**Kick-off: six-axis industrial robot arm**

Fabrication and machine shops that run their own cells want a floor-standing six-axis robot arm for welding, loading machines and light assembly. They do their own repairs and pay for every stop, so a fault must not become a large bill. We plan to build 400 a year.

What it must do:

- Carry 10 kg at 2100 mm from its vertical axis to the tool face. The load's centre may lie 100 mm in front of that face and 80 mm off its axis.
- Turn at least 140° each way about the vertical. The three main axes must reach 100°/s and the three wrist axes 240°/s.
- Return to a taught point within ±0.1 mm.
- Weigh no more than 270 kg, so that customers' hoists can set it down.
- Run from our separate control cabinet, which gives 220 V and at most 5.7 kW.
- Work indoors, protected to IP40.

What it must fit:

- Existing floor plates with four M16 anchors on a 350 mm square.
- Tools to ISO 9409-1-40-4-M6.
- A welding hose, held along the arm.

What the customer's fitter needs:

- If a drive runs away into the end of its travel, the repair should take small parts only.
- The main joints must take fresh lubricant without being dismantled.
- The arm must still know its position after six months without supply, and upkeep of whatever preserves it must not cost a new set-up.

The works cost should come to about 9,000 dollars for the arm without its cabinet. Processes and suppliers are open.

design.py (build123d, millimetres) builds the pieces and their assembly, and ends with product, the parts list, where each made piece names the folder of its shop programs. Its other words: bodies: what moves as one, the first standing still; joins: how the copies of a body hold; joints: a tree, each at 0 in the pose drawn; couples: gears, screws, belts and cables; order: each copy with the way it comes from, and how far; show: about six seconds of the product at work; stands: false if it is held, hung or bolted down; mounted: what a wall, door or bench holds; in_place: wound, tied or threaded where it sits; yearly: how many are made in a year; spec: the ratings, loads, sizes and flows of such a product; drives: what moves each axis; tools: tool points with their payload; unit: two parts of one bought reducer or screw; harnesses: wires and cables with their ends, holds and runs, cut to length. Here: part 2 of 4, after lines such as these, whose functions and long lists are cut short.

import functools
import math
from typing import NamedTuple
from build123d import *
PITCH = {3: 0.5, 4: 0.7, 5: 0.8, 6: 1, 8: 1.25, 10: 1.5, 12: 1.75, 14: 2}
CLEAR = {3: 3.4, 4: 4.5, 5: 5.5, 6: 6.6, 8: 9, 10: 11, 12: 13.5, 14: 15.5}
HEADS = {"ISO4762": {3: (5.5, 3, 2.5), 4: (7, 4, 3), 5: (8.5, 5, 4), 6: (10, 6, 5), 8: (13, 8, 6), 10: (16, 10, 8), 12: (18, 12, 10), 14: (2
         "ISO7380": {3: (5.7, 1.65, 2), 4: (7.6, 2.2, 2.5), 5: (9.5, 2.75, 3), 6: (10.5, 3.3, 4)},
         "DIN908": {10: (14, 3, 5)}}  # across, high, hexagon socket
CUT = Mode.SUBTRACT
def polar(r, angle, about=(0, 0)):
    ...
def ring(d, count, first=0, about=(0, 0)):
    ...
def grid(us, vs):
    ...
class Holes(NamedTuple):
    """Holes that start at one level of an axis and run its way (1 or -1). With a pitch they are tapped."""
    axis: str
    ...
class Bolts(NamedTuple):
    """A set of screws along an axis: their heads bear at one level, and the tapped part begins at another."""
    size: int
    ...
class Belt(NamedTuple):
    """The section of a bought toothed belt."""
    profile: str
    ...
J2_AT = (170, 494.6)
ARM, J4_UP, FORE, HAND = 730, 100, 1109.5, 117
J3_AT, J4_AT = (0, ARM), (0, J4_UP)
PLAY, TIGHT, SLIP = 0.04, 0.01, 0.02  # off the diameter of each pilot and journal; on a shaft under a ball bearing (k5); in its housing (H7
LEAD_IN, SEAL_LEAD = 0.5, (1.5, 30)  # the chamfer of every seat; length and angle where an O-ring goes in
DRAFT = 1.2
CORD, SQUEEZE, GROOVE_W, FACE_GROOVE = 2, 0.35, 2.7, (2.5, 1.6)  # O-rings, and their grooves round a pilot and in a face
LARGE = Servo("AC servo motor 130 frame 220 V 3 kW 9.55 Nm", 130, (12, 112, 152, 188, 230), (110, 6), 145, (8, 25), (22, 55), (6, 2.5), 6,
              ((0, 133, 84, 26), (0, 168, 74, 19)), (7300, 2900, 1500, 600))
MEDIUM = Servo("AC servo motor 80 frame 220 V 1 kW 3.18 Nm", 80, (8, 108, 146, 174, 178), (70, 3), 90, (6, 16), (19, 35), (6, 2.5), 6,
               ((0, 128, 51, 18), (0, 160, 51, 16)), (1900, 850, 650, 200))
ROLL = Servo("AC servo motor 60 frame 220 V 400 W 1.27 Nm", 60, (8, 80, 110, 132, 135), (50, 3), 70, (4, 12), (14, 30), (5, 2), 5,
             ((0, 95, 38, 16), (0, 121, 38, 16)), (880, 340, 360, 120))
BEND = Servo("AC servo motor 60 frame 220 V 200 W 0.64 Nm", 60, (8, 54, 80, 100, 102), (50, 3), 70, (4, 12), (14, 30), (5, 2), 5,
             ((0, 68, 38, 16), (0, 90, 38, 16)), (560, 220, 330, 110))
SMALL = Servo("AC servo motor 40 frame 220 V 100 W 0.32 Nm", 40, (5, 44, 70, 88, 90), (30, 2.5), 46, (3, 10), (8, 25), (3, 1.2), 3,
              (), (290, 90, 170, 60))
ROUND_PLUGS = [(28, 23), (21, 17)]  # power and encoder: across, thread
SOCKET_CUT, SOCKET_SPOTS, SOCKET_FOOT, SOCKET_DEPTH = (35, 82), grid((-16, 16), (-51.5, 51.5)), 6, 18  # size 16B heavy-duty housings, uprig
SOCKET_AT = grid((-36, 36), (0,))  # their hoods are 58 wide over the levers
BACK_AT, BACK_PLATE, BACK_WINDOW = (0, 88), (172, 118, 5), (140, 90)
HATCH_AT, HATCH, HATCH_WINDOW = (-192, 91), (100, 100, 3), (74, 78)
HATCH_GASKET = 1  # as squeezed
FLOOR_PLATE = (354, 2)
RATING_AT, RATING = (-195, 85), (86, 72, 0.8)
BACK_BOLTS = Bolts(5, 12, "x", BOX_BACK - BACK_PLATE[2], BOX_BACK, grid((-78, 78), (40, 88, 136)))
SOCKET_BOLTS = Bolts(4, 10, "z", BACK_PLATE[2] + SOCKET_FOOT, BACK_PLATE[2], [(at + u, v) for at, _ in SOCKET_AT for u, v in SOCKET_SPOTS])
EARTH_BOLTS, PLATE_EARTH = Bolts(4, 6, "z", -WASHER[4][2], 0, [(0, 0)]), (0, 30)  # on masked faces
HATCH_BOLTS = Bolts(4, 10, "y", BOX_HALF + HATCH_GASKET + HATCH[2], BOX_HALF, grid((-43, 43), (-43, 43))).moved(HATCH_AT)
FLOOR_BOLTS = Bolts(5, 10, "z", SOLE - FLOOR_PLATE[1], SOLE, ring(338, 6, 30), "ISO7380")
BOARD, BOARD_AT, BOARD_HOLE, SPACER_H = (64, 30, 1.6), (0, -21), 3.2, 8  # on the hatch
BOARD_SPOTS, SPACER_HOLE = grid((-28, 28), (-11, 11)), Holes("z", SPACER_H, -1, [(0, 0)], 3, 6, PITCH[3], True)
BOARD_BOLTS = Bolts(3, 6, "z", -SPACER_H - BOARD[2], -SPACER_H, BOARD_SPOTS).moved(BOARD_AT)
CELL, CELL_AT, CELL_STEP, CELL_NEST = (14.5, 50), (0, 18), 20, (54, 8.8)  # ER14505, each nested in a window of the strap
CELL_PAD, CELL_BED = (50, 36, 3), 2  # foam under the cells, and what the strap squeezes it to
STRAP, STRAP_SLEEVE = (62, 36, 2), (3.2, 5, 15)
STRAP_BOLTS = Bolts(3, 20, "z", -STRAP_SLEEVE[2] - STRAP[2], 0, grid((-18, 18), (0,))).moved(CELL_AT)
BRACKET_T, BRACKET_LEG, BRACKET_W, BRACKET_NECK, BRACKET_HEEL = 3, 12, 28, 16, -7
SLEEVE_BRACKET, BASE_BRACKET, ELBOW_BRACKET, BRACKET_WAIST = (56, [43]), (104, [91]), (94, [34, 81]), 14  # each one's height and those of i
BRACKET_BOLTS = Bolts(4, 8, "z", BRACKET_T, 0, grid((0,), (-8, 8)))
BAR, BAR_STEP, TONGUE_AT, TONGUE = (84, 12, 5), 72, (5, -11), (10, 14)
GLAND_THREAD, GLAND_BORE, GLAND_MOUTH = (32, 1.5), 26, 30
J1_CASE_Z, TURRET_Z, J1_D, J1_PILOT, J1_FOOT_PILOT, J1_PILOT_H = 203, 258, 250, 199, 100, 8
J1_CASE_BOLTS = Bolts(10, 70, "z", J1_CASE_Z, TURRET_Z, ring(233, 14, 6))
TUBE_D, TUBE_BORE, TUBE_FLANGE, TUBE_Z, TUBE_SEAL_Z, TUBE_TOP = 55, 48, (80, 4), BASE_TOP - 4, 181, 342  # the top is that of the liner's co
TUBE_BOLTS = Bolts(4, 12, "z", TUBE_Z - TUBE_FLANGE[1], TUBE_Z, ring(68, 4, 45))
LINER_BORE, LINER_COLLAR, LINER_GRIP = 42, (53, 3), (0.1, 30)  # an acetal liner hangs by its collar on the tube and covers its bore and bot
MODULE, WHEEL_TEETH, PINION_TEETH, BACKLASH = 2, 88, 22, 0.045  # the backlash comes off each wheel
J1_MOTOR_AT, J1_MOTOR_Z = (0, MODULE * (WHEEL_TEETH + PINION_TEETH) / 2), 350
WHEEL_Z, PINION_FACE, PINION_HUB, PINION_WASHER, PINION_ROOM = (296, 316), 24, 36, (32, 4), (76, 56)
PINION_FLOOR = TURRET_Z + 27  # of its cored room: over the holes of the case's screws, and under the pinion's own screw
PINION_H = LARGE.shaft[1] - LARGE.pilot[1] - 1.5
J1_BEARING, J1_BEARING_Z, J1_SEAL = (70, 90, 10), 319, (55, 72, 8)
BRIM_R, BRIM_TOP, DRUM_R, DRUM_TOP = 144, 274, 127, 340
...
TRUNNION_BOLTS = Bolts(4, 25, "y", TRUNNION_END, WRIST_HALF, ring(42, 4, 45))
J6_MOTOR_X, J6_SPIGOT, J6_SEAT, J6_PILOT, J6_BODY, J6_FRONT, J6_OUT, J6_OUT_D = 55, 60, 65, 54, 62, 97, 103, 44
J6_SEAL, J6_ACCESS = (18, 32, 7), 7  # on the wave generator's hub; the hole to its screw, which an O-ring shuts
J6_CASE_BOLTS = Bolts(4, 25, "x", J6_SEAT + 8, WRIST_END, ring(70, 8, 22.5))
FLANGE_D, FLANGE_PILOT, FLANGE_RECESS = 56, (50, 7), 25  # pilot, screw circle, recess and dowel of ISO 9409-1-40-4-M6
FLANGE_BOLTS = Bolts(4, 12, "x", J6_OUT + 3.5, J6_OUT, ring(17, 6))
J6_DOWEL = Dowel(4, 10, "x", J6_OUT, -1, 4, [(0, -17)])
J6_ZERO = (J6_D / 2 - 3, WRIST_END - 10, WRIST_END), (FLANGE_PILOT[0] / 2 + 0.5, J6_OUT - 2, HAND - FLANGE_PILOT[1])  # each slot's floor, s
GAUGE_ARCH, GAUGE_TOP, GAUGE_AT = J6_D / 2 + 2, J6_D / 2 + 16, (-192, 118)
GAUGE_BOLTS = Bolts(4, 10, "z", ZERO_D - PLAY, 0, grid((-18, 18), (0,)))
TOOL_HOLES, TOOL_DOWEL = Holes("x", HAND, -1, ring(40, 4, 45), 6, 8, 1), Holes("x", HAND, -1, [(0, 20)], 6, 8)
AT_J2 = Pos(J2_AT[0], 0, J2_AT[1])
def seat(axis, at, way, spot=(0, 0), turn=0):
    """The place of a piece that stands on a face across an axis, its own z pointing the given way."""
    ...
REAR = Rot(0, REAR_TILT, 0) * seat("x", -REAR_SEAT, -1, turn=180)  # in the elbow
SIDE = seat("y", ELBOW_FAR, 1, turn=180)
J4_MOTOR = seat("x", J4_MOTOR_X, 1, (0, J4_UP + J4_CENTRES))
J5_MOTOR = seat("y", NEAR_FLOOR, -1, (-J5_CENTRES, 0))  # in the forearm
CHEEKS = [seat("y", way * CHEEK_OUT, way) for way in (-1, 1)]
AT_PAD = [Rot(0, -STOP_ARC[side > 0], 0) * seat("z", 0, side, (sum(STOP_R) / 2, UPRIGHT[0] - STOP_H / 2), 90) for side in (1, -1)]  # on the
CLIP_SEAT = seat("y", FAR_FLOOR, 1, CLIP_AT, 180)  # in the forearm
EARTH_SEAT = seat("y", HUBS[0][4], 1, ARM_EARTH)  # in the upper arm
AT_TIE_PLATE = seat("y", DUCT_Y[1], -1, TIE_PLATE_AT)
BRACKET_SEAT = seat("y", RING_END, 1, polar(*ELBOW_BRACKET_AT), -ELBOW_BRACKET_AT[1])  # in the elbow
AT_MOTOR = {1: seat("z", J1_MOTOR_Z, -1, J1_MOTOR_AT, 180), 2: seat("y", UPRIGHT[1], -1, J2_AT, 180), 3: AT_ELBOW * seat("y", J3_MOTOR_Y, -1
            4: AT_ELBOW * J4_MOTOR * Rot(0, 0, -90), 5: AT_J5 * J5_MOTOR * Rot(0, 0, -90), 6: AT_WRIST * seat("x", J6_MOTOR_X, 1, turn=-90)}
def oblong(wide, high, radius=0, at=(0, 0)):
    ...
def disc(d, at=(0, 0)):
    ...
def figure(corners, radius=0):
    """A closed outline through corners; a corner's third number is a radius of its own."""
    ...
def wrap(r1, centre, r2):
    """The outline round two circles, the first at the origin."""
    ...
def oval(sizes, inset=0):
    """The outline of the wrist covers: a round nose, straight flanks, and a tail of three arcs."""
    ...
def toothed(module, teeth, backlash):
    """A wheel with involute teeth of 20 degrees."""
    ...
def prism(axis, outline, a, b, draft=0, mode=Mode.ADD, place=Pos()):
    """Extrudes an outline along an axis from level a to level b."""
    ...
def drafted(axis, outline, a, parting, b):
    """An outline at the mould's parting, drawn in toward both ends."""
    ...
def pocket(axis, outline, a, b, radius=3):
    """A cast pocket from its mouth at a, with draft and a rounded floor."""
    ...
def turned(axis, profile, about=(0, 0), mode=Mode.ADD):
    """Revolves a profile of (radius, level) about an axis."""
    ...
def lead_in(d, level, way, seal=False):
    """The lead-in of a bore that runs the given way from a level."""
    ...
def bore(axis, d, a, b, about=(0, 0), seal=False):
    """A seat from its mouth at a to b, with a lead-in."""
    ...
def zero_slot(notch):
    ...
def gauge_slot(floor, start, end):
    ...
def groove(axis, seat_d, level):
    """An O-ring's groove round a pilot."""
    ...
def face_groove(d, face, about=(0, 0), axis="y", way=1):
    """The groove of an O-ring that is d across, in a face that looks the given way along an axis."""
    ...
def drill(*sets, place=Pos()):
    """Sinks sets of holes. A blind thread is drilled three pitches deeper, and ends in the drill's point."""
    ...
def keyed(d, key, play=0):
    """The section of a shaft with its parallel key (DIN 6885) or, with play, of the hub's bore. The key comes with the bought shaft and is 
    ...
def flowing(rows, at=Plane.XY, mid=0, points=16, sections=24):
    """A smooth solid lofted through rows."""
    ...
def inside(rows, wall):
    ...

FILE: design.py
def upright_outline():
    toe, top = (191, TURRET_Z), J2_AT[1] + UPRIGHT_R
    heading = math.degrees(math.atan2(toe[1] - J2_AT[1], toe[0] - J2_AT[0]) + math.acos(UPRIGHT_R / math.dist(toe, J2_AT)))
    with BuildSketch() as outline:
        with BuildLine():
            crown = CenterArc(J2_AT, UPRIGHT_R, heading, 90 - heading)
            Polyline(crown @ 1, (52, top), (-104, 357), (-104, TURRET_Z), toe, crown @ 0)
        make_face()
        for corner, radius in (((52, top, 0), 120), ((-104, 357, 0), 25)):
            fillet(outline.vertices().sort_by_distance(corner)[0], radius)
    return outline.sketch


def lug_outline():
    x, z = LUG_AT
    return figure([(x - 24, z - 24), (x + 24, z - 24), (x + 12, z + 16, 11), (x - 12, z + 16, 11)])


def motor_block():
    """Adds the seat of the J1 motor"""
    prism("y", oblong(142, J1_MOTOR_Z - TURRET_Z + 10, 6, (0, (J1_MOTOR_Z + TURRET_Z) / 2)), 0, BLOCK_END, 1)


def turret_body():
    with BuildPart() as body:
        turned("z", [(0, TURRET_Z), (BRIM_R, TURRET_Z), (BRIM_R, BRIM_TOP, 4), (DRUM_R, BRIM_TOP + 2, 5), (DRUM_R, DRUM_TOP + 3, 7), (0, DRUM_TOP + 3)])
        prism("x", figure([(-BRIM_R, DRUM_TOP - 0.5), (0, DRUM_TOP + 2.5), (BRIM_R, DRUM_TOP - 0.5), (0, DRUM_TOP + 50)]), -BRIM_R, BRIM_R, mode=CUT)
        with BuildPart() as upright:
            drafted("y", upright_outline(), UPRIGHT[0], 0, UPRIGHT[1])
            sides = upright.edges().filter_by(lambda edge: edge.center().Z > TURRET_Z + 5).group_by(Axis.Y)
            fillet(sides[0] + sides[-1], 3)
        drafted("y", figure(STOP_SHELF), UPRIGHT[0], 0, 10)
        prism("y", oblong(PIN_BOSS[0], PIN_BOSS[1] + 8, 6, (BUFFER_AT[0], TURRET_Z + PIN_BOSS[1] / 2 - 4)), 0, PIN_BOSS[2], DRAFT)
        prism("y", oblong(PIN_BOSS[0], 8, at=(BUFFER_AT[0], TURRET_Z)), 0, UPRIGHT[0], DRAFT)  # the seat of the stop pin's collar
        motor_block()
        prism("z", figure([(-80, UPRIGHT[1]), (80, UPRIGHT[1]), (80, 190), (-80, 190)]), J1_MOTOR_Z, J1_MOTOR_Z + 10, mode=CUT)
        for x in (-HORN_X, HORN_X):
            prism("y", oblong(HORN[0] + 3, HORN[1] + 7, 4, (x, TURRET_Z + HORN[1] / 2 - 2)), -90, HORN_END, DRAFT)
        drafted("y", figure([(-215, TURRET_Z), (-120, TURRET_Z), (-120, BRIM_TOP), (-215, BRIM_TOP - 8)]), -10, 0, 10)  # zero mark
        prism("z", oblong(500, 500), TURRET_Z, TURRET_Z - 10, mode=CUT)
        prism("y", lug_outline(), LUG_Y[1], LUG_Y[0], DRAFT)
        for corners in ([(134, 287), (151, 287), (151, 326), (134, 326)], [(160, 287), (194, 287), (215, 326), (160, 326)]):
            pocket("y", figure(corners, 5), UPRIGHT[0], UPRIGHT[0] + 24)
        for corners in ([(-56, 412), (66, 412), (66, 580), (43, 580)], [(135, 332), (210, 332), (240, 388), (135, 388)]):
            pocket("y", figure(corners, 8), UPRIGHT[1], 0, 5)
        pocket("y", oblong(110, 54, 10, (0, 301)), BLOCK_END, BLOCK_FLOOR, 5)
        pocket("y", disc(J2_ROOM, J2_AT), UPRIGHT[0], J2_FLOOR)  # grease room of J2
    return body.part


def turret_room():
    with BuildPart() as room:
        turned("z", [(0, TURRET_Z - 10), (95, TURRET_Z - 10), (95, J1_BEARING_Z, 2), (30, J1_BEARING_Z), (30, TUBE_TOP + 2), (28, WINDOW_AT[1] - 10), (0, WINDOW_AT[1] - 10)])
        prism("y", oblong(80, 40, at=(0, TUBE_TOP + 22)), DUCT_Y[1], 50, mode=CUT)  # roofed over from the window's wall outward
        prism("y", oblong(*WINDOW, 12, WINDOW_AT), UPRIGHT[0] - 10, DUCT_Y[1])
        prism("y", oblong(DUCT_END, WINDOW[1], 8, (DUCT_END / 2, WINDOW_AT[1])), *DUCT_Y)
        prism("y", oblong(26, 18, 4, (0, TIE_PLATE_AT[1] - TIE_DROP)), 0, DUCT_Y[1] + 4)  # the tie passes behind the tongue
        prism("z", oblong(*PINION_ROOM, 24, J1_MOTOR_AT), PINION_FLOOR, J1_MOTOR_Z + 10)
    return room.part


def make_turret():
    seal_z = J1_BEARING_Z + J1_BEARING[2]
    with BuildPart() as turret:
        add(turret_body())
        add(turret_room(), mode=CUT)
        bore("z", J1_PILOT, TURRET_Z, TURRET_Z + J1_PILOT_H + 1, seal=True)
        bore("z", STOP_PIN[0], TURRET_Z, BUFFER_BOLTS.joint, BUFFER_AT)
        bore("z", J1_BEARING[1] + SLIP, J1_BEARING_Z, seal_z)
        prism("z", disc(J1_BEARING[1] - 8), seal_z, seal_z + 1, mode=CUT)
        prism("z", disc(J1_SEAL[1]), seal_z, seal_z + 1 + J1_SEAL[2], mode=CUT)
        bore("z", LARGE.pilot[0], J1_MOTOR_Z, J1_MOTOR_Z - LARGE.pilot[1] - 1, J1_MOTOR_AT, seal=True)
        bore("y", J2.pilot_d, J2.seat, J2.back + 1, J2_AT, seal=True)
        bore("y", LARGE.pilot[0], UPRIGHT[1], -10, J2_AT, seal=True)
        drill(J1_CASE_BOLTS.tapped(), BUFFER_BOLTS.tapped(), J2_CASE_BOLTS.moved(J2_AT).tapped(), STOP_BOLTS.moved(J2_AT).tapped(), GLAND_PLATE_BOLTS.tapped(), HORN_HOLES, LUG_HOLE, J1_ZERO[0])
        drill(STOP_DOWELS.pressed(), J2_ZERO[1], place=AT_J2)
        for k in (1, 2):
            drill(LARGE.bolts().tapped(), place=AT_MOTOR[k])
        drill(POWER_OUTLETS, SIGNAL_OUTLETS)
        drill(TIE_PLATE_HOLES, place=AT_TIE_PLATE)
        for port, length in TURRET_PORTS:
            drill(*grease_port(port, length))
    return turret.part


def grease_port(port, length):
    """A spot face, the plug's thread, and the passage behind it."""
    return port._replace(at=port.at - 8 * port.way, d=16, depth=8, pitch=0, through=True), port, port._replace(d=6, depth=length, pitch=0)


ARM_FRAME = Plane((0, 0, 0), x_dir=(0, 0, 1), z_dir=(0, 1, 0))


def spindle(length, radius, swell):
    with BuildSketch() as profile:
        with BuildLine():
            flank = ThreePointArc((radius - swell, -length / 2), (radius, 0), (radius - swell, length / 2))
            Polyline(flank @ 1, (0, length / 2), (0, -length / 2), flank @ 0)
        make_face()
    return profile.sketch


def from_rear_pad(corners, radius):
    """An outline on the arm, measured outward along the rear pad's seat and across it, as the arm lies on that pad."""
    return Rot(0, 0, STOP_ARC[0] - J2_STOPS[1]) * figure(corners, radius)


def cluster_seats(bolts, inset=0):
    """One milled seat under each cluster of a hub's screws: a kite round four, a slot round three in a row."""
    r = HUB_SEAT / 2 - inset
    if bolts is J3_HUB_BOLTS:
        return [Pos(x, ARM) * Face(Edge.make_line((0, -z), (0, z)).offset_2d(r)) for x, z in bolts.spots[2::3]]
    return [Face(Wire.make_polygon(bolts.spots[k:k + 4]).offset_2d(r)) for k in range(0, len(bolts.spots), 4)]


def arm_body():
    with BuildPart() as scoop:  # the long hollow in the outer face, and the bead in it
        turned("z", spindle(470, 75, 7.5), (0, -69))
        turned("z", spindle(500, 22, 8), (0, 22.6), CUT)
    with BuildPart() as body:
        add(flowing(ARM_ROWS, ARM_FRAME, ARM_PARTING))
        for centre, r, face, _, _ in HUBS:
            turned("y", [(0, -200), (r - 1.3, -200), (r, ARM_PARTING), (r - (face - ARM_PARTING) / 45, face), (0, face)], centre)
        drafted("y", disc(20, polar(72, J3_MARK, J3_AT)), -158, ARM_PARTING, HUBS[1][2])  # zero mark of J3
        prism("y", disc(HUB_BEAD[0], polar(HUBS[1][1], HUB_BEAD[1], J3_AT)), ARM_PARTING, HUBS[1][2] - 1, DRAFT)
        with BuildSketch(Plane.YZ):
            with BuildLine():
                crown = Spline(*ARM_CROWN)
                Polyline(crown @ 1, (-220, ARM_CROWN[-1][1]), (-220, ARM_CROWN[0][1]), crown @ 0)
            make_face()
        extrude(amount=150, both=True, mode=CUT)
        add(ARM_SCOOP * scoop.part, mode=CUT)
        for centre, y in ARM_PADS:
            prism("y", oblong(74, 23, 5, centre), y + 12, y, 3)
        prism("y", from_rear_pad(DOG_WEB, 4), *DOG_WEB_Y, DRAFT)
        for outline in (*[place * oblong(*DOG, 3) for place in DOG_AT], from_rear_pad(DOG_HEEL, 3)):
            prism("y", outline, -101, DOG_END, DRAFT)
        prism("y", DOG_AT[0] * oblong(*DOG_FOOT), -101, HUBS[0][2] - 1, 52)
    return body.part

def arm_room():
    with BuildPart() as room:
        add(flowing([(x, y0, y1, z0 + 6, z1, n, 0) for x, y0, y1, z0, z1, n, _ in inside(ARM_ROWS, ARM_WALL)], ARM_FRAME, ARM_PARTING - 2))
        for centre, _, _, r, floor in HUBS:
            prism("y", disc(2 * r + 4, centre), floor, 0, mode=CUT)
        for bolts, ((x, z), _) in zip(BAR_BOLTS, BAR_PLACES):  # room for each tie bar on its two bosses, and for the tie under its tongue
            prism("y", oblong(BAR[0] + 2, BAR[1] + 2, 6, (x, z)), bolts.joint, bolts.joint + 12)
            prism("y", oblong(26, 36, 5, (x + TONGUE_AT[0], z - TONGUE_AT[1])), bolts.joint - 2.5, bolts.joint + 12)
            for spot in bolts.spots:
                prism("y", disc(14, spot), bolts.joint, bolts.head - 10, mode=CUT)
        prism("y", Pos(*J3_PIN_AT) * wrap(J3_PIN_POST / 2, (60, 0), J3_PIN_POST / 8), -200, 0, mode=CUT)
        prism("y", DOG_AT[0] * oblong(DOG_RIB[0], 260), DOG_RIB[1], -80, -25, CUT)
        for centre, _, _, r, floor in HUBS:
            turned("y", [(0, floor), (r, floor, 3), (r, -200), (0, -200)], centre)
    return room.part


def make_upper_arm():
    with BuildPart() as arm:
        add(arm_body())
        add(arm_room(), mode=CUT)
        for (centre, _, face, _, _), unit, bolts in zip(HUBS, (J2, J3), (J2_HUB_BOLTS, J3_HUB_BOLTS)):
            bore("y", unit.carrier_d, face, unit.out, centre)
            face_groove(HUB_RING, unit.out, centre)
            for outline in cluster_seats(bolts):
                prism("y", outline, bolts.head - 3, bolts.head, mode=CUT)
            drill(bolts.moved(centre).clear())
        drill(J3_PIN_SEAT, J3_PIN_BOLTS.tapped(), J2_ZERO[0])
        bore("y", J3_PIN[0], J3_PIN_FACE, J3_PIN_BOLTS.joint, J3_PIN_AT)
        prism("y", oblong(60, 10, at=(0, J3_OUTLET[0].at + 5)), ARM_PARTING, 0, mode=CUT)  # the flat under the J3 outlet's plug
        drill(OUTLET_HOLE, *grease_port(*J3_OUTLET)[1:])
        zero_slot(J3_ZERO[0])
        prism("z", oblong(60, 60, at=(0, ARM_PARTING + 29)), ARM_GATE, ARM_GATE - 5, mode=CUT)
        drill(EARTH_BOLTS.tapped(), place=EARTH_SEAT)
        drill(*PAD_HOLES, *grease_port(*ARM_PORT), *[holes for bolts in BAR_BOLTS for holes in (bolts.clear(), bolts.seats(10, 6))])
    return arm.part


ELBOW_FRAME = Plane((0, 0, 0), x_dir=(1, 0, 0), z_dir=(0, -1, 0))


def side_outline(inset=0):
    """The elbow's far side, seen from outside."""
    return wrap(ELBOW_R - 3 - inset, SIDE_LOBE, 58 - inset)


def rear_outline(inset=0):
    w, low, high = 80 - inset, 28 + inset, 218 - inset
    return figure([(-w, low), (w, low), (w, high, 70 - inset), (-w, high, 70 - inset)], 24 - inset)


def elbow_loft(rows):
    return flowing([(x, z0, z1, -y1, -y0, n, flute) for x, z0, z1, y0, y1, n, flute in rows], ELBOW_FRAME)


def top_ribs():
    for x, top, y in TOP_RIBS:
        drafted("y", oblong(24, 44, 4, (x, top - 19)), -y - 10, 0, y + 10)


def elbow_body():
    with BuildPart() as body:
        add(elbow_loft(ELBOW_ROWS))
        prism("y", oblong(800, 800), ELBOW_NEAR, -200, mode=CUT)
        prism("z", oblong(800, 800), 0, 200, mode=CUT, place=REAR)
        prism("z", side_outline(-3), -ELBOW_FAR, 0, DRAFT, place=SIDE)
        turned("y", [(0, 0), (ELBOW_R, 0), (ELBOW_R - 6.5, COLLAR[1], 3.5), (COLLAR[0] + 0.5, COLLAR[1]), (COLLAR[0], LIP_Y), (0, LIP_Y)])
        for angle, wide, reach, end in STOP_LUGS:
            prism("y", Rot(0, 0, angle) * oblong(reach - LUG_ROOT, wide, 5, ((reach + LUG_ROOT) / 2, 0)), end, LIP_Y, DRAFT)
        wide, reach, end = LUG_RIB
        prism("y", oblong(reach - LUG_ROOT, wide, 3, ((reach + LUG_ROOT) / 2, 0)), end, STOP_LUGS[0][3], DRAFT)
        prism("y", oblong(J4_LUG[2], J4_LUG[2], 2, (NOSE - J4_LUG[2] / 2 - 0.5, J4_UP)), J4_D / 2 - 2, J4_LUG[1], DRAFT)
        prism("y", disc(GLAND_RING[0] + 4, ELBOW_GLAND_AT), -50, ELBOW_PAD_Y, 2)
        drafted("y", figure([(150, 30), (168, -9, 6), (J4_PIN_FACE, -9, 3), (J4_PIN_FACE, 30)]), -J4_PIN_BOSS, 0, J4_PIN_BOSS)  # boss of the J4 stop pin
        top_ribs()
        for x, top, _ in TOP_RIBS:
            prism("z", oblong(30, 200, at=(x, 0)), top, top + 5, mode=CUT)
        (side, _), (top, _) = ELBOW_PORTS
        prism("y", disc(24, side.spots[0]), -60, side.at - 1, 3)
        prism("z", disc(24, top.spots[0]), 160, top.at + 1)
    return body.part


def elbow_room(stock=0):
    """With stock, the room as cast: the pads of the J4 motor's plate are still to be milled."""
    with BuildPart() as room:
        add(elbow_loft([(x - 3, *row) for x, *row in inside(ELBOW_ROWS, ELBOW_WALL)]))
        prism("y", oblong(800, 800), ELBOW_NEAR + ELBOW_WALL + 1, -200, mode=CUT)
        prism("y", disc(GLAND_RING[0], ELBOW_GLAND_AT), ELBOW_PAD_Y + 14, -200, mode=CUT)
        prism("x", oblong(800, 800), NOSE_IN, 300, mode=CUT)
        prism("z", oblong(800, 800), -RIM_DEPTH, 200, mode=CUT, place=REAR)
        prism("z", side_outline(ELBOW_WALL - 1), RING_END - ELBOW_FAR, -RIM_DEPTH, place=SIDE)
        prism("z", rear_outline(-2), -RIM_DEPTH, 0, mode=CUT, place=REAR)
        for place, bolts in ((REAR, REAR_BOLTS), (SIDE, SIDE_BOLTS)):
            for spot in bolts.spots:
                prism("z", disc(RIM_BOSS[0], spot), 0, -RIM_BOSS[1], mode=CUT, place=place)
        prism("y", disc(LIP_D + 24), RING_END, -200, mode=CUT)
        aside, above, wide, high = EAR_PAD
        for side, bottom, top in EARS:  # carry the J4 motor's plate
            ear = oblong(70, top - bottom, 6, (side * 71, (top + bottom) / 2))
            prism("z", ear, MOTOR_PLATE_T + high, EAR_END - J4_MOTOR_X, mode=CUT, place=J4_MOTOR)
            prism("z", ear & Pos(side * aside, above) * wrap(wide / 2, (0, bottom + 10 - above), wide / 2), MOTOR_PLATE_T - stock, MOTOR_PLATE_T + high, mode=CUT, place=J4_MOTOR)
        prism("z", side_outline(RIM), -RIM_DEPTH - 1, 10, place=SIDE)
        prism("z", rear_outline(RIM + 1), -RIM_DEPTH - 6, 10, place=REAR)
        prism("y", disc(56, ELBOW_GLAND_AT), -50, ELBOW_PAD_Y - 10)
        turned("y", [(0, LIP_Y - 10), (LIP_D / 2 - 3, LIP_Y - 10), (LIP_D / 2 - 3, J3_SEAT - 3), (J3_SPIGOT / 2 - 3, J3_SEAT - 3), (J3_SPIGOT / 2 - 3, 0), (0, 0)])
        prism("x", disc(J4_NECK[0] - 5, J4_AT), NOSE_IN - 1, NOSE)
        prism("x", disc(J4_BOSS - 5, J4_AT), J4_NECK[1] + 2.5, NOSE + 10)
    return room.part


def make_elbow_housing():
    with BuildPart() as elbow:
        add(elbow_body())
        add(elbow_room(), mode=CUT)
        bore("y", LIP_D, LIP_Y, J3_SEAT)
        bore("y", J3_SPIGOT, J3_SEAT, RING_END)
        bore("x", J4_BOSS, NOSE, J4_NECK[1], J4_AT, seal=True)
        bore("x", *J4_NECK, NOSE_IN, J4_AT, seal=True)
        bore("x", J4_PIN[0], J4_PIN_FACE, J4_PIN_BOLTS.joint, J4_PIN_BOLTS.moved(J4_AT).spots[0])
        zero_slot(J3_ZERO[1])
        zero_slot(J4_ZERO[0])
        drill(J3_CASE_HOLES, J4_NOSE_BOLTS.moved(J4_AT).tapped(), J4_PIN_BOLTS.moved(J4_AT).tapped(), GLAND_RING_BOLTS.tapped(), STOP_LUG_HOLE, *TOP_HOLES)
        drill(REAR_BOLTS.tapped(), place=REAR)
        drill(SIDE_BOLTS.tapped(), place=SIDE)
        drill(J4_PLATE_HOLES, place=J4_MOTOR)
        drill(BRACKET_BOLTS.tapped(), place=BRACKET_SEAT)
        drill(INLET_ACCESS)
        for port, length in ELBOW_PORTS:
            drill(*grease_port(port, length))
    return elbow.part


def forearm_body():
    with BuildPart() as body:
        add(flowing(FORE_ROWS, points=48, sections=32))
        turned("x", [(0, ROOT - FORE), (J4_D / 2, ROOT - FORE), (J4_D / 2, ROOT + ROOT_T - FORE), (0, ROOT + ROOT_T - FORE + 4)])
        prism("y", oval(HEAD_OVAL), -CHEEK_OUT, CHEEK_OUT)
        _, top, wide = J4_LUG
        drafted("z", oblong(wide, wide, 2, (ROOT - FORE + wide / 2 + 0.5, top - wide / 2)), -wide / 2, 0, wide / 2)
        long, wide, top = J4_STOP_LUG
        prism("z", oblong(long, wide, 3, (ROOT - FORE + long / 2 + 0.5, 0)), 60, top, DRAFT)
    return body.part


def throat_outline(wall=0):
    return figure([(70, -58, 0), *[(x - wall, z, 0 if abs(z) > HEAD_R else 20) for x, z in THROAT], (70, 58, 0)])


def forearm_room(stock=0):
    """With stock, the room as cast: the belt side's pocket is still to be milled."""
    with BuildPart() as room:
        prism("y", oval(HEAD_OVAL, HEAD_WALL), -CHEEK_IN, CHEEK_IN)
        prism("y", oval(HEAD_OVAL, HEAD_RIM), 0, CHEEK_OUT + 10)
        prism("y", throat_outline(7), -CHEEK_IN, FAR_FLOOR, mode=CUT)
        prism("y", oval(HEAD_OVAL, HEAD_RIM + stock), NEAR_FLOOR - stock, -CHEEK_OUT - 10)
        prism("y", oblong(BEND.frame + 6 + SLOT_TRAVEL, BEND.frame + 6, 5, (-J5_CENTRES, 0)), -CHEEK_OUT, 0)  # the J5 motor and its sockets pass
        prism("y", oblong(30, 22, 5, (BEND.frame / 2 - J5_CENTRES, 0)), -CHEEK_OUT, 0)
        add(flowing(FORE_ROOM, sections=30))
        prism("y", throat_outline(), -CHEEK_IN, CHEEK_IN)
        prism("y", disc(J5_BEARING[1] - 6), -CHEEK_OUT, CHEEK_OUT)
        back, front, tail = RAIL_X - RAIL / 2, RAIL_X + RAIL / 2, HEAD_OVAL[3]
        rail = [(back, NEAR_FLOOR), (front, NEAR_FLOOR), (front, FAR_FLOOR, RAIL + 3), (tail, FAR_FLOOR), (tail, FAR_FLOOR - RAIL), (back, FAR_FLOOR - RAIL, 3)]
        prism("z", figure(rail), -RAIL / 2, RAIL / 2, mode=CUT)
        prism("z", oblong(RAIL, RAIL, 2, BRIDGE_AT), -HEAD_R, HEAD_R, mode=CUT)
        prism("y", oblong(SPUR, RAIL, 2, SPUR_AT), BRIDGE_AT[1] - RAIL / 2, BRIDGE_AT[1] + RAIL / 2, mode=CUT)
    return room.part


def make_forearm():
    root = ROOT_BOLTS.moved(along=-FORE)
    with BuildPart() as forearm:
        add(forearm_body())
        add(forearm_room(), mode=CUT)
        bore("x", J4_PILOT, root.joint, root.joint + ROOT_PILOT)
        bore("y", J5_PILOT, NEAR_FLOOR, -CHEEK_IN)
        bore("y", J5_BEARING[1] + SLIP, FAR_FLOOR, CHEEK_IN)  # right through, so that the reducer alone places the wrist
        zero_slot(J4_ZERO[1])
        zero_slot(J5_ZERO[0])
        drill(J4_DOWEL.moved(along=-FORE).entered(ROOT - J4_END))
        drill(CLIP_HOLE, place=CLIP_SEAT)
        drill(root.clear(), root._replace(spots=ring(BACK_FACE[2], FLUTES, 30)).seats(*BACK_FACE[:2]), J5_CASE_BOLTS.tapped(FLOOR_T))
        drill(J5_PLATE_BOLTS.tapped(FLOOR_T), place=J5_MOTOR)
        for cheek in CHEEKS:
            drill(WRIST_COVER_BOLTS.tapped(), place=cheek)
    return forearm.part


def wrist_lug():
    """Adds the lug of the J5 zero slot. Its front runs down to the barrel, for the mould."""
    wide, long = J5_LUG
    low, high = (Vector(polar(HEAD_R, J5_MARK)) + Vector(polar(side * wide / 2, J5_MARK + 90)) for side in (-1, 1))
    prism("y", figure([(high.X - 8, 0), (low.X + 1, 0), (low.X, low.Y), (high.X, high.Y), (high.X - 8, high.Y - 8)]), WRIST_HALF - long, WRIST_HALF)


def wrist_body():
    with BuildPart() as body:
        turned("y", [(0, -WRIST_HALF), (WRIST_R, -WRIST_HALF), (WRIST_R, WRIST_HALF), (0, WRIST_HALF)])
        prism("x", disc(J6_D), 0, WRIST_END)
        wrist_lug()
    return body.part


def wrist_room():
    with BuildPart() as room:
        prism("x", oblong(POCKET, POCKET, 10.5), POCKET_END, WRIST_END + 10)
        fillet(room.edges().group_by(Axis.X)[0], 2.5)
        prism("x", oblong(LEAD_CHANNEL[1], LEAD_CHANNEL[0], 4, (LEAD_CHANNEL[1] / 2, 0)), 0, WRIST_END + 10)
    return room.part


def make_wrist_body():
    with BuildPart() as wrist:
        add(wrist_body())
        add(wrist_room(), mode=CUT)
        bore("x", J6_SPIGOT, WRIST_END, J6_MOTOR_X - 1)
        bore("y", J5_OUT_D, -WRIST_HALF, J5_OUT)
        bore("y", TRUNNION_PILOT, WRIST_HALF, J5_OUT_BOLTS.head)
        drill(J5_OUT_BOLTS.clear(), TRUNNION_BOLTS.tapped(), J6_CASE_BOLTS.tapped(), J5_DOWEL.entered(), WRIST_DATUM)
        zero_slot(J5_ZERO[1])
        gauge_slot(*J6_ZERO[0])
    return wrist.part


# ---- Cast covers: a dish, with a boss and a milled notch for each screw
class Cover(NamedTuple):
    foot: object  # the outline at the joint face, and at the top, for any inset
    top: object
    high: float
    rim: float
    bolts: Bolts
    notch: float
    sunk: bool = False  # counterbores in place of notches

    def counterbores(self):
        return self.bolts.seats(self.notch, self.high - self.bolts.head)

    def notches(self):
        """Each screw's place, and a point outside the rim to which its notch runs."""
        edge = self.foot(0).wires()[0]
        return [(Vector(spot), Vector(spot) + (edge.closest_points(Vector(spot))[0] - Vector(spot)).normalized() * 16) for spot in self.bolts.spots]


REAR_COVER = Cover(rear_outline, lambda inset: rear_outline(inset + 3), REAR_H, 6, REAR_BOLTS, 12)
SIDE_COVER = Cover(side_outline, lambda inset: side_outline(inset + 2), SIDE_H, 6, SIDE_BOLTS, 10, True)
WRIST_COVER = Cover(functools.partial(oval, HEAD_OVAL), functools.partial(oval, FACE_OVAL), WRIST_COVER_H, 5, WRIST_COVER_BOLTS, 10)


def cover_body(cover):
    with BuildPart() as body:
        loft([cover.foot(0), Pos(0, 0, cover.bolts.head - 0.5) * cover.foot(0.2), Pos(0, 0, cover.high) * cover.top(0)], ruled=True)
    return body.part


def cover_room(cover):
    with BuildPart() as room:
        loft([cover.foot(cover.rim), Pos(0, 0, cover.bolts.head - 1) * cover.foot(cover.rim), Pos(0, 0, cover.high - COVER_WALL) * cover.top(COVER_WALL + 1)], ruled=True)
        fillet(room.edges().group_by(Axis.Z)[-1], 3)
        prism("z", cover.foot(cover.rim), 0, -5)
        for spot in cover.bolts.spots:
            turned("z", [(0, -5), (cover.notch / 2 + 3.5, -5), (cover.notch / 2 + 4.5, cover.high), (0, cover.high)], spot, CUT)
    return room.part


def make_cover(cover):
    with BuildPart() as dish:
        add(cover_body(cover))
        add(cover_room(cover), mode=CUT)
        if cover.sunk:
            drill(cover.counterbores())
        else:
            with BuildSketch(Plane.XY.offset(cover.bolts.head)):
                for screw_at, out in cover.notches():
                    SlotCenterPoint((screw_at + out) / 2, out, cover.notch)
            extrude(amount=cover.high, mode=CUT)
        drill(cover.bolts.clear())
    return dish.part


def make_rear_cover():
    return make_cover(REAR_COVER)


def make_side_cover():
    return make_cover(SIDE_COVER)


def make_wrist_cover():
    return make_cover(WRIST_COVER)


# ---- Sheet and plate: an outline with its cut-outs, a thickness, and the holes that are drilled afterwards
class Plate(NamedTuple):
    outline: Sketch
    thick: float
    drilled: tuple = ()


def pierced(outline, *cuts):
    with BuildSketch() as flat:
        add(outline)
        add(cuts, mode=CUT)
    return flat.sketch


def passes(bolts, about=(0, 0)):
    return [disc(CLEAR[bolts.size], (u - about[0], v - about[1])) for u, v in bolts.spots]


def through(spots, d, thick, pitch=None):
    return Holes("z", thick, -1, spots, d, thick, pitch or PITCH[d], True)


def make_plate(plate):
    with BuildPart() as piece:
        prism("z", plate.outline, 0, plate.thick)
        drill(*plate.drilled)
    return piece.part


def connector_plate():
    windows, t = [oblong(*SOCKET_CUT, 2, spot) for spot in SOCKET_AT], BACK_PLATE[2]
    return Plate(pierced(oblong(*BACK_PLATE[:2], 5), *windows, *passes(BACK_BOLTS, BACK_AT)), t, (through(SOCKET_BOLTS.spots, SOCKET_BOLTS.size, t), through([PLATE_EARTH], EARTH_BOLTS.size, t)))


def battery_hatch():
    return Plate(pierced(oblong(*HATCH[:2], 5), *passes(HATCH_BOLTS, HATCH_AT)), HATCH[2], (through(BOARD_BOLTS.spots + STRAP_BOLTS.spots, 3, HATCH[2]),))


def hatch_gasket():
    return Plate(pierced(oblong(*HATCH[:2], 5), oblong(*HATCH_WINDOW, 6), *passes(HATCH_BOLTS, HATCH_AT)), HATCH_GASKET)


def battery_strap():
    return Plate(pierced(oblong(*STRAP[:2], 3), *[oblong(*CELL_NEST, at=(0, side * CELL_STEP / 2)) for side in (-1, 1)], *passes(STRAP_BOLTS, CELL_AT)), STRAP[2])


def cell_pad():
    return Plate(pierced(oblong(*CELL_PAD[:2], 3), *[disc(STRAP_SLEEVE[1], (u - CELL_AT[0], 0)) for u, _ in STRAP_BOLTS.spots]), CELL_PAD[2])


def floor_plate():
    return Plate(pierced(disc(FLOOR_PLATE[0]), *passes(FLOOR_BOLTS)), FLOOR_PLATE[1])


def rating_plate():
    return Plate(oblong(*RATING[:2], 2), RATING[2])


def name_plate():
    return Plate(oval(FACE_OVAL, 1), BADGE_T)


def gland_plate():
    return Plate(pierced(oblong(*GLAND_PLATE[:2], 5), *passes(GLAND_PLATE_BOLTS, WINDOW_AT)), GLAND_PLATE[2], (through([(0, 0)], GLAND_THREAD[0], GLAND_PLATE[2], GLAND_THREAD[1]),))


def tie_plate():
    with BuildSketch() as outline:
        RectangleRounded(*TIE_PLATE[:2], 4)
        add([oblong(TONGUE[0], TIE_DROP + 6, at=(0, -TIE_DROP / 2 - 3)), oblong(TONGUE[0] + 8, 6, 2, (0, -TIE_DROP - 7))])
    return Plate(pierced(outline.sketch, *passes(TIE_PLATE_BOLTS)), TIE_PLATE[2])


def gauge_outline(stock=0):
    """As it stands on the wrist, about the middle of its back. With stock, its feet are still to be ground."""
    (near, a, b), (far, c, d) = J6_ZERO
    corners = [(a + 1, near - stock), (b - 1, near - stock), (b - 1, GAUGE_ARCH, 1), (c + 1, GAUGE_ARCH, 1), (c + 1, far - stock), (d, far - stock), (d, GAUGE_TOP, 3), (a + 1, GAUGE_TOP, 3)]
    return Pos(-(a + 1 + d) / 2, -(GAUGE_ARCH + GAUGE_TOP) / 2) * figure(corners)


def zero_gauge():
    return Plate(gauge_outline(), GAUGE_BOLTS.head, (GAUGE_BOLTS.clear(),))


def gland_ring():
    return Plate(pierced(disc(GLAND_RING[0]), *passes(GLAND_RING_BOLTS, ELBOW_GLAND_AT)), GLAND_RING[1], (through([(0, 0)], GLAND_THREAD[0], GLAND_RING[1], GLAND_THREAD[1]),))


def tie_bar():
    with BuildSketch() as outline:
        RectangleRounded(*BAR[:2], 5)
        add([oblong(*TONGUE, at=TONGUE_AT), oblong(TONGUE[0] + 8, 6, 2, (TONGUE_AT[0], TONGUE_AT[1] - TONGUE[1] / 2))])
    return Plate(outline.sketch, BAR[2], (through(grid((-BAR_STEP / 2, BAR_STEP / 2), (0,)), 5, BAR[2]),))


def slots(bolts, turn):
    """Slots in which a motor's plate shifts to tension its belt."""
    with BuildSketch() as cuts, Locations(*bolts.spots):
        SlotCenterToCenter(SLOT_TRAVEL, CLEAR[bolts.size], rotation=turn)
    return cuts.sketch


def j4_motor_plate():
    half = [(16, -52), (16, -35), (52, -35), (52, 17), (32, 32)]
    outline = figure(half + [(-u, v) for u, v in half[::-1]], 3)
    bracket = [(J4_BRACKET[0] + v, J4_BRACKET[1]) for _, v in BRACKET_BOLTS.spots]
    return Plate(pierced(outline, disc(ROLL.pilot[0] + 0.6), slots(J4_PLATE_BOLTS, 90)), MOTOR_PLATE_T, (through(ROLL.bolts().spots, ROLL.screw[0], MOTOR_PLATE_T), through(bracket, 4, MOTOR_PLATE_T)))

def belt_cam():
    """It turns about its screw by a key in the hexagon."""
    return Plate(pierced(disc(CAM_D), disc(CLEAR[J4_PLATE_BOLTS.size], (CAM_THROW, 0)), figure(ring(5.9, 6, 30, (-6, 0)))), MOTOR_PLATE_T)


def j5_motor_plate():
    half = [(-50, -27), (-30, -32), (51, -38)]
    outline = figure(half + [(u, -v) for u, v in half[::-1]], 6)
    return Plate(pierced(outline, disc(BEND.pilot[0] + 0.6), slots(J5_PLATE_BOLTS, 0)), MOTOR_PLATE_T, (through(BEND.bolts().spots, BEND.screw[0], MOTOR_PLATE_T),))


def battery_board():
    return Plate(pierced(oblong(*BOARD[:2]), *[disc(BOARD_HOLE, spot) for spot in BOARD_SPOTS]), BOARD[2])


def make_cable_bracket(high, ties):
    t, leg = BRACKET_T, BRACKET_LEG
    with BuildPart() as bracket:
        prism("y", figure([(BRACKET_HEEL, 0), (leg + t, 0, 2 * t), (leg + t, high), (leg, high), (leg, t, t), (BRACKET_HEEL, t)]), -BRACKET_W / 2, BRACKET_W / 2)
        for side, level in grid((-1, 1), ties):
            prism("x", oblong(BRACKET_W, BRACKET_WAIST, 2, (side * (BRACKET_NECK + BRACKET_W) / 2, level)), leg, leg + t, mode=CUT)
        drill(BRACKET_BOLTS.clear())
    return bracket.part


# ---- Turned pieces: a profile of (radius, level), outside first
def steps(*rings, edge=LEAD_IN):
    """A stepped round face from (diameter, from, to), each outside corner chamfered; a negative edge does the same for a bore."""
    points = []
    for k, (d, a, b) in enumerate(rings):
        for level, other, inward in ((a, k - 1, 1), (b, k + 1, -1)):
            free = not 0 <= other < len(rings) or (d - rings[other][0]) * edge > 0
            corner = [(d / 2 - edge, level), (d / 2, level + inward * math.copysign(edge, b - a))] if free and d else [(d / 2, level)]
            points += corner[::inward]
    return points


def make_round(outside, hollow, *holes, axis="z"):
    with BuildPart() as piece:
        turned(axis, outside + hollow[::-1])
        drill(*holes)
    return piece.part


def cable_tube():
    low, top = TUBE_BOLTS.head, TUBE_TOP - LINER_COLLAR[1]
    return steps((TUBE_FLANGE[0], low, TUBE_Z), (TUBE_D - PLAY, TUBE_Z, top), edge=1), steps((TUBE_BORE, low, top), edge=-1)


def make_cable_tube():
    with BuildPart() as tube:
        add(make_round(*cable_tube(), TUBE_BOLTS.clear()))
        groove("z", TUBE_D, TUBE_SEAL_Z)
    return tube.part


def tube_liner():
    (collar, thick), (tight, long) = LINER_COLLAR, LINER_GRIP
    grip, shank, low, neck = (TUBE_BORE + tight) / 2, (TUBE_BORE - 0.7) / 2, TUBE_BOLTS.head - thick, TUBE_TOP - thick
    outside = [(shank - 0.3, low), (shank, low + 0.3), (shank, neck - long - 2), (grip, neck - long), (grip, neck)] + steps((collar, neck, TUBE_TOP), edge=0.3)
    return outside, steps((LINER_BORE, low, TUBE_TOP), edge=-1.5)


def cable_sleeve():
    face, end = SLEEVE_BOLTS.joint, SLEEVE_BOLTS.head
    return steps((SLEEVE[0] - 0.2, SLEEVE_END, face), (SLEEVE_FLANGE[0], face, end)), steps((SLEEVE[1], SLEEVE_END, end), edge=-0.8)


def stop_pin():
    collar, top = TURRET_Z - STOP_PIN[2], BUFFER_BOLTS.joint - 1
    return (steps((STOP_PIN_NECK, collar - BUFFER[1], collar), (STOP_PIN[1], collar, TURRET_Z), (STOP_PIN[0] - PLAY, TURRET_Z, top)),
            steps((CLEAR[BUFFER_BOLTS.size], collar - BUFFER[1], top), edge=-LEAD_IN))


def stop_buffer():
    collar = TURRET_Z - STOP_PIN[2]
    return steps((BUFFER[0], collar - BUFFER[1], collar), edge=1.5), steps((STOP_PIN_NECK - 0.7, collar - BUFFER[1], collar), edge=-LEAD_IN)


def j3_stop_pin():
    return steps((J3_PIN[0] - PLAY, -J3_PIN[1], 0), (J3_PIN_NECK, 0, J3_BUFFER[1])), [(CLEAR[J3_PIN_BOLTS.size] / 2, level) for level in (-J3_PIN[1], J3_BUFFER[1])]


def j4_stop_pin():
    return steps((J4_PIN[0] - PLAY, -J4_PIN[1], 0), (J4_PIN_NECK[0], 0, J4_PIN_NECK[1])), [(CLEAR[J4_PIN_BOLTS.size] / 2, level) for level in (-J4_PIN[1], J4_PIN_NECK[1])]


def elbow_buffer():
    return steps((J3_BUFFER[0], 0, J3_BUFFER[1]), edge=1), steps((J3_PIN_NECK - 0.5, 0, J3_BUFFER[1]), edge=-1)


def washer(d, hole, thick):
    return steps((d, 0, thick), edge=0.3), [(hole / 2, 0), (hole / 2, thick)]


def buffer_washer():
    return Plate(pierced(disc(BUFFER_WASHER[0]), disc(CLEAR[BUFFER_BOLTS.size])), BUFFER_WASHER[1])


def pinion_washer():
    return Plate(pierced(disc(PINION_WASHER[0]), disc(CLEAR[LARGE.end_screw])), PINION_WASHER[1])


def pulley_washer():
    return Plate(pierced(disc(END_WASHER[0]), disc(CLEAR[ROLL.end_screw])), END_WASHER[1])


def j3_motor_flange():
    return (steps((J3.flange_d, J3.seat, J3_SEAT), (J3_SPIGOT - 3 * PLAY, J3_SEAT, J3_MOTOR_Y)),
            lead_in(J3.pilot_d, J3.seat, 1, seal=True) + steps((J3.pilot_d, J3.seat, J3_FLOOR), (MEDIUM.pilot[0], J3_FLOOR, J3_MOTOR_Y), edge=-LEAD_IN)[2:])


J3_FLANGE_HOLES = (J3_CASE_BOLTS._replace(head=J3.seat).clear(), MEDIUM.bolts("y", J3_MOTOR_Y, -1).tapped())


def make_j3_motor_flange():
    with BuildPart() as flange:
        add(make_round(*j3_motor_flange(), *J3_FLANGE_HOLES, J3_INLET[0], axis="y"))
        face_groove(J3_MOTOR_RING, J3_MOTOR_Y)
        prism("y", oblong(10, 40, at=(J3_INLET[0].at - 5, 0)), J3_SEAT, J3.back - 7, mode=CUT)  # the flat under the plug
    return flange.part


def j4_output_plate():
    """It shuts the reducer's case over the carrier's screws, and carries the input shaft's front seal, the sleeve and the forearm's pilot."""
    back, face = J4_END - J4_REGISTER, SLEEVE_BOLTS.joint
    return (steps((J4_CARRIER - PLAY, back, J4_END), (J4_D, J4_END, ROOT), (J4_PILOT - 3 * PLAY, ROOT, face)),
            steps((J4_SEAL[1], back, back + J4_SEAL[2]), (J4_SEAL[0] + 3, back + J4_SEAL[2], ROOT - 1), (SLEEVE[0], ROOT - 1, face), edge=-LEAD_IN))


J4_OUTPUT_HOLES = (Holes("x", J4_END, 1, ROOT_BOLTS.spots + J4_DOWEL.spots, CLEAR[ROOT_BOLTS.size], ROOT - J4_END, through=True),
                   SLEEVE_BOLTS.tapped(SLEEVE_BOLTS.joint - ROOT + 1))


def make_j4_output_plate():
    with BuildPart() as plate:
        add(make_round(*j4_output_plate(), *J4_OUTPUT_HOLES, axis="x"))
        face_groove(J4_FACE_RING, J4_END, axis="x", way=-1)
    return plate.part


def input_seats(stock=0):
    """The J5 input shaft's ground seats: for the stub bearing, the wave generator, the input bearing with the seal's hardened track, and the pulley."""
    stub = STUB_Z + STUB_BEARING[2]
    seats = [(STUB_BEARING[0] + TIGHT / 2, STUB_Z, stub), (GENERATOR_BORE + GENERATOR_GRIP, stub + 1, GENERATOR_Z[1]), (INPUT_BEARING[0] + TIGHT, INPUT_Z, INPUT_SHOULDER), (BEND.shaft[0] - 0.02, INPUT_SHOULDER, BEND.shaft[1])]
    return [(d + stock, a, b) for d, a, b in seats]


def j5_input_shaft(stock=0):
    stub, hub, track, end = input_seats(stock)
    outside = steps(stub, (STUB_BEARING[0] + 2, stub[2], hub[1]), hub, (INPUT_BEARING[0] + 2.5, hub[2], INPUT_Z), track, end, edge=0.3)
    outside[:2], outside[-2:] = steps(stub, edge=0.3 + stock / 2)[:2], steps(end, edge=0.3 + stock / 2)[-2:]
    corner = outside.index((end[0] / 2, INPUT_SHOULDER))
    outside[corner - 2:corner] = [(track[0] / 2, INPUT_SHOULDER - SEAL_CONE[1]), ((SEAL_CONE[0] + stock) / 2, INPUT_SHOULDER)]
    return outside, [(0, STUB_Z), (0, end[2])]


def key_seat(shaft, key, length, middle):
    """The floor of a key's pocket; the key is as high as it is wide."""
    return seat("x", shaft / 2 + key[1] - key[0], 1, (0, middle), 90)


def make_key(shaft, key, length, middle):
    with BuildPart() as piece:
        with BuildSketch():
            SlotOverall(length, key[0])
        extrude(amount=key[0])
    return piece.part


def make_j5_input_shaft():
    with BuildPart() as shaft:
        add(make_round(*j5_input_shaft(), end_hole(BEND)))
        add([key_seat(*key) * make_key(*key) for key in INPUT_KEYS], mode=CUT)
    return shaft.part


def j5_input_cover():
    face, ring_end, top = NEAR_FLOOR - J5_FLANGE, INPUT_Z + INPUT_BEARING[2], INPUT_SHOULDER - 0.5
    return (steps((COVER_SPIGOT - PLAY, face - 2, face), (J5_D, face, NEAR_FLOOR - J5_CASE_BOLTS.head), (COVER_BOSS, NEAR_FLOOR - J5_CASE_BOLTS.head, top)),
            steps((INPUT_BEARING[1] + SLIP, face - 2, ring_end), (INPUT_BEARING[1] - 3, ring_end, top - INPUT_SEAL[2]), (INPUT_SEAL[1], top - INPUT_SEAL[2], top), edge=-0.3))


INPUT_COVER_HOLES = Holes("z", NEAR_FLOOR - J5_FLANGE, 1, J5_CASE_BOLTS.spots, CLEAR[J5_CASE_BOLTS.size], J5_FLANGE - J5_CASE_BOLTS.head, through=True)


def make_j5_input_cover():
    with BuildPart() as cover:
        add(make_round(*j5_input_cover(), INPUT_COVER_HOLES))
        face_groove(UNIT_RING, INPUT_COVER_HOLES.at, axis="z", way=-1)
    return cover.part


def j6_motor_flange():
    front = J6_SEAT + 2
    return (steps((J6_SPIGOT - PLAY, J6_MOTOR_X, WRIST_END), (J6_D, WRIST_END, J6_SEAT), (J6_PILOT - PLAY, J6_SEAT, front)),
            steps((SMALL.pilot[0], J6_MOTOR_X, front - J6_SEAL[2]), (J6_SEAL[1], front - J6_SEAL[2], front), edge=-0.4))


J6_FLANGE_HOLES = (J6_CASE_BOLTS._replace(head=J6_SEAT).clear(), SMALL.bolts("x", J6_MOTOR_X).tapped())


def make_j6_motor_flange():
    with BuildPart() as flange:
        add(make_round(*j6_motor_flange(), *J6_FLANGE_HOLES, axis="x"))
        face_groove(UNIT_RING, J6_SEAT, axis="x")
    return flange.part


def trunnion():
    start, ring_d = WRIST_HALF - 6, J5_BEARING[0]
    return steps((TRUNNION_PILOT - PLAY, start, WRIST_HALF), (ring_d + TIGHT, WRIST_HALF, FAR_FLOOR), (ring_d + 4, FAR_FLOOR, TRUNNION_END)), steps((TRUNNION_BORE, start, TRUNNION_END), edge=-1)


def tool_flange():
    back, floor, collar = J6_OUT - 2, FLANGE_BOLTS.head, HAND - FLANGE_PILOT[1]
    return (steps((FLANGE_D, back, collar), (FLANGE_PILOT[0] - SLIP, collar, HAND)),
            steps((J6_OUT_D, back, J6_OUT), (0, J6_OUT, floor), (FLANGE_RECESS, floor, HAND), edge=-LEAD_IN))


def make_tool_flange():
    with BuildPart() as flange:
        add(make_round(*tool_flange(), FLANGE_BOLTS.clear(), TOOL_HOLES, TOOL_DOWEL, J6_DOWEL.entered(), axis="x"))
        gauge_slot(*J6_ZERO[1])
    return flange.part


class Wheel(NamedTuple):
    """A gear along z: its hub from z = 0, its teeth at the far end."""
    module: float
    teeth: int
    face: float
    long: float
    hub: float
    bore: float
    key: tuple
    backlash: float

    @property
    def tip(self):
        return self.module * (self.teeth + 2)

    def blank(self):
        return steps((self.hub, 0, self.long - self.face), (self.tip, self.long - self.face, self.long), edge=0.3), steps((self.bore, 0, self.long), edge=-LEAD_IN)


PINION = Wheel(MODULE, PINION_TEETH, PINION_FACE, PINION_H, PINION_HUB, LARGE.shaft[0], LARGE.key, BACKLASH)


def make_wheel(wheel):
    with BuildPart() as piece:
        outside, hollow = wheel.blank()
        turned("z", outside[:3] + [(wheel.tip / 2 + 1, wheel.long - wheel.face), (wheel.tip / 2 + 1, wheel.long)] + hollow[::-1])
        prism("z", toothed(wheel.module, wheel.teeth, wheel.backlash), -1, wheel.long + 1, mode=Mode.INTERSECT)
        prism("z", keyed(wheel.bore, wheel.key, 0.3), 0, wheel.long, mode=CUT)
    return piece.part


# ---- Milled pieces
def stop_outline():
    with BuildSketch() as outline:
        with BuildLine():
            arcs = [CenterArc((0, 0), r, STOP_ARC[0], STOP_ARC[1] - STOP_ARC[0]) for r in STOP_R]
            for end in (0, 1):
                Line(arcs[0] @ end, arcs[1] @ end)
        make_face()
    return outline.sketch


def make_stop_block():
    with BuildPart() as block:
        prism("y", stop_outline(), UPRIGHT[0], UPRIGHT[0] - STOP_H)
        drill(STOP_BOLTS.clear(), STOP_SEATS, STOP_DOWELS.entered())
        for place in AT_PAD:
            drill(PAD_BOLTS.tapped(), place=place)
    return block.part


def make_stop_pad():
    with BuildPart() as pad:
        prism("z", oblong(*PAD[:2]), 0, PAD[2])
        drill(PAD_BOLTS.clear(), PAD_SEATS)
    return pad.part


# ---- Printed piece
def make_lead_drum():
    """A cup: the lead spirals outward inside it, comes out under the flange, and winds down its core."""
    (foot, core, top), hole, r, flange = DRUM_LEVELS, TRUNNION_BORE / 2, DRUM[0] / 2, DRUM[1] / 2
    with BuildPart() as drum:
        turned("y", [(hole, TRUNNION_END), (r, TRUNNION_END), (r, core), (flange, core, 0.8), (flange, top), (r - DRUM_WALL, top), (r - DRUM_WALL, foot), (hole + 3, foot)])
        prism("y", figure([(0, 0), *[polar(2 * r, angle) for angle in DRUM_GAP]]), DRUM_TIE[1] - 4, core, mode=CUT)
        for side in (-1, 1):  # the tie passes these
            prism("x", oblong(2, 4, at=(DRUM_TIE[1] + 3 * side, 0)), r - 2 * DRUM_WALL, r, mode=CUT, place=Rot(0, -DRUM_TIE[0], 0))
        drill(TRUNNION_BOLTS.seats(7.6, 4.4), DRUM_BOLTS.clear(), DRUM_BOLTS.seats(6.2, top - DRUM_BOLTS.head))
    return drum.part


# ---- Bought parts
class Pulley(NamedTuple):
    """A timing pulley along z: its hub from z = 0, its teeth at the far end."""
    belt: Belt
    teeth: int
    face: float
    long: float
    hub: float
    bore: float
    key: tuple
    rim: float = 0

    @property
    def tip(self):
        return self.teeth * self.belt.pitch / math.pi - 2 * self.belt.line


J4_SMALL, J5_PULLEY, J5_DRIVEN = (Pulley(belt, teeth, belt.wide + BELT_PLAY, PULLEY_H, hub, ROLL.shaft[0], ROLL.key, PULLEY_RIM[1])
                                  for belt, teeth, hub in ((J4_BELT, J4_TEETH[0], PULLEY_HUB), (J5_BELT, J5_TEETH, PULLEY_HUB), (J5_BELT, J5_TEETH, 0)))
J4_LARGE = Pulley(J4_BELT, J4_TEETH[1], *WHEEL_PULLEY, J4_SHAFT[0], J4_KEY)
SET_HOLE = Holes("x", -J4_LARGE.hub / 2, 1, [(0, 5.5)], 5, 8, PITCH[5], True)


def grooved(pulley):
    """A pulley's section: round grooves between rounded tips."""
    (depth, floor, nose), r, step = pulley.belt.groove, pulley.tip / 2, 360 / pulley.teeth
    centre = Vector(r - depth + floor, 0)
    half = math.degrees(math.acos((centre.X**2 + (r - nose) ** 2 - (floor + nose) ** 2) / (2 * centre.X * (r - nose))))
    x, y, _ = centre + (Vector(polar(r - nose, half)) - centre) * (floor / (floor + nose))
    with BuildLine() as tooth:
        hollow = ThreePointArc((x, -y), (r - depth, 0), (x, y))
        TangentArc((x, y), polar(r, half), tangent=hollow % 1)
        TangentArc((x, -y), polar(r, -half), tangent=-(hollow % 0))
        CenterArc((0, 0), r, half, step - 2 * half)
    return Face(Wire([Rot(0, 0, step * k) * edge for k in range(pulley.teeth) for edge in tooth.edges()]))


def make_pulley(pulley, *holes):
    end = pulley.long - pulley.rim
    start = end - pulley.face
    with BuildPart() as piece:
        prism("z", grooved(pulley), start, end)
        if pulley.hub:
            prism("z", disc(pulley.hub), 0, start)
        if pulley.rim:
            for level in (start - pulley.rim, end):
                prism("z", disc(round(pulley.tip + 2 * PULLEY_RIM[0])), level, level + pulley.rim)
        mouth = 0 if pulley.hub else start - pulley.rim
        turned("z", [(0, mouth), *steps((pulley.bore, mouth, pulley.long), edge=-0.3), (0, pulley.long)], mode=CUT)
        prism("z", keyed(pulley.bore, pulley.key, 0.3), 0, pulley.long, mode=CUT)
        drill(*holes)
    return piece.part


@functools.cache
def make_screw(kind, size, length):
    across, high, socket = HEADS[kind][size]
    crown = [(across / 2, 0.2 * high), (0.4 * across, 0.65 * high), (0.65 * socket, high)] if kind == "ISO7380" else [(across / 2, 0.9 * high), (across / 2 - 0.1 * high, high)]
    with BuildPart() as screw:
        turned("z", [(0, -length), (size / 2 - 0.4, -length), (size / 2, 0.4 - length), (size / 2, 0), (across / 2, 0), *crown, (0, high)])
        with BuildSketch(Plane.XY.offset(high)):
            RegularPolygon(socket / 2, 6, major_radius=False)
        extrude(amount=-0.55 * high, mode=CUT)
    return screw.part


def make_set_screw():
    with BuildPart() as screw:
        turned("z", [(0, -6), (1.5, -6), (2.5, -5), (2.5, 0), (0, 0)])
        prism("z", figure(ring(2.9, 6)), 0, -2.5, mode=CUT)
    return screw.part


def make_ring(hole, d, thick):
    return make_round(*washer(d, hole, thick))


def make_race(bearing, outer):
    """One ring of a ball bearing. The row of balls is a band on the inner ring, which runs in the outer ring's groove"""
    bore_d, outside, wide = bearing
    land, track = (bore_d + share * (outside - bore_d) + PLAY * outer for share in (1 / 3, 2 / 3))
    side = wide / 3 - PLAY * outer
    way = steps((land, 0, side), (track, side, wide - side), (land, wide - side, wide), edge=-0.2 if outer else 0.2)
    return make_round(steps((outside, 0, wide), edge=0.3), way) if outer else make_round(way, steps((bore_d, 0, wide), edge=-0.3))


def make_dowel(dowel):
    low = dowel.proud - dowel.length
    return make_round(steps((dowel.d + TIGHT, low, dowel.proud), edge=dowel.d / 12), [(0, low), (0, dowel.proud)])


def make_o_ring(seat_d, squeeze=SQUEEZE):
    with BuildPart() as cord:
        Torus(seat_d / 2 + squeeze - CORD / 2, CORD / 2)
    return cord.part


def make_lip_seal(shaft, housing, w):
    """Its open side, at z = 0, faces the grease."""
    r, rim, case = shaft / 2, housing / 2 + 0.1, w / 4
    with BuildPart() as seal:
        turned("z", [(rim, 0), (rim, w), (r + case / 2, w), (r - 0.3, 1.25 * case), (r + case / 2, case / 2), (r + 1.25 * case, case / 2), (r + 1.5 * case, w - case), (rim - case, w - case), (rim - case, 0)])
    return seal.part


def motor_section(servo):
    with BuildSketch() as outline:
        Rectangle(servo.frame, servo.frame)
        clear = HEADS["ISO4762"][servo.screw[0]][0] / 2 + servo.frame / 40
        with Locations(*ring(servo.circle + 2 * math.sqrt(2) * (15 - clear), 4, 45)):
            RectangleRounded(30, 30, clear, mode=CUT)
    return outline.sketch


def motor_socket(servo, which):
    across, behind, mouth, wide = servo.sockets[which]
    prism("y", disc(wide, (across, -behind)) if servo is LARGE else oblong(18, wide, 1, (across, -behind)), servo.frame / 2 - 1, mouth)
    if servo is LARGE:
        prism("y", disc(ROUND_PLUGS[which][1], (across, -behind)), mouth, mouth + 6)
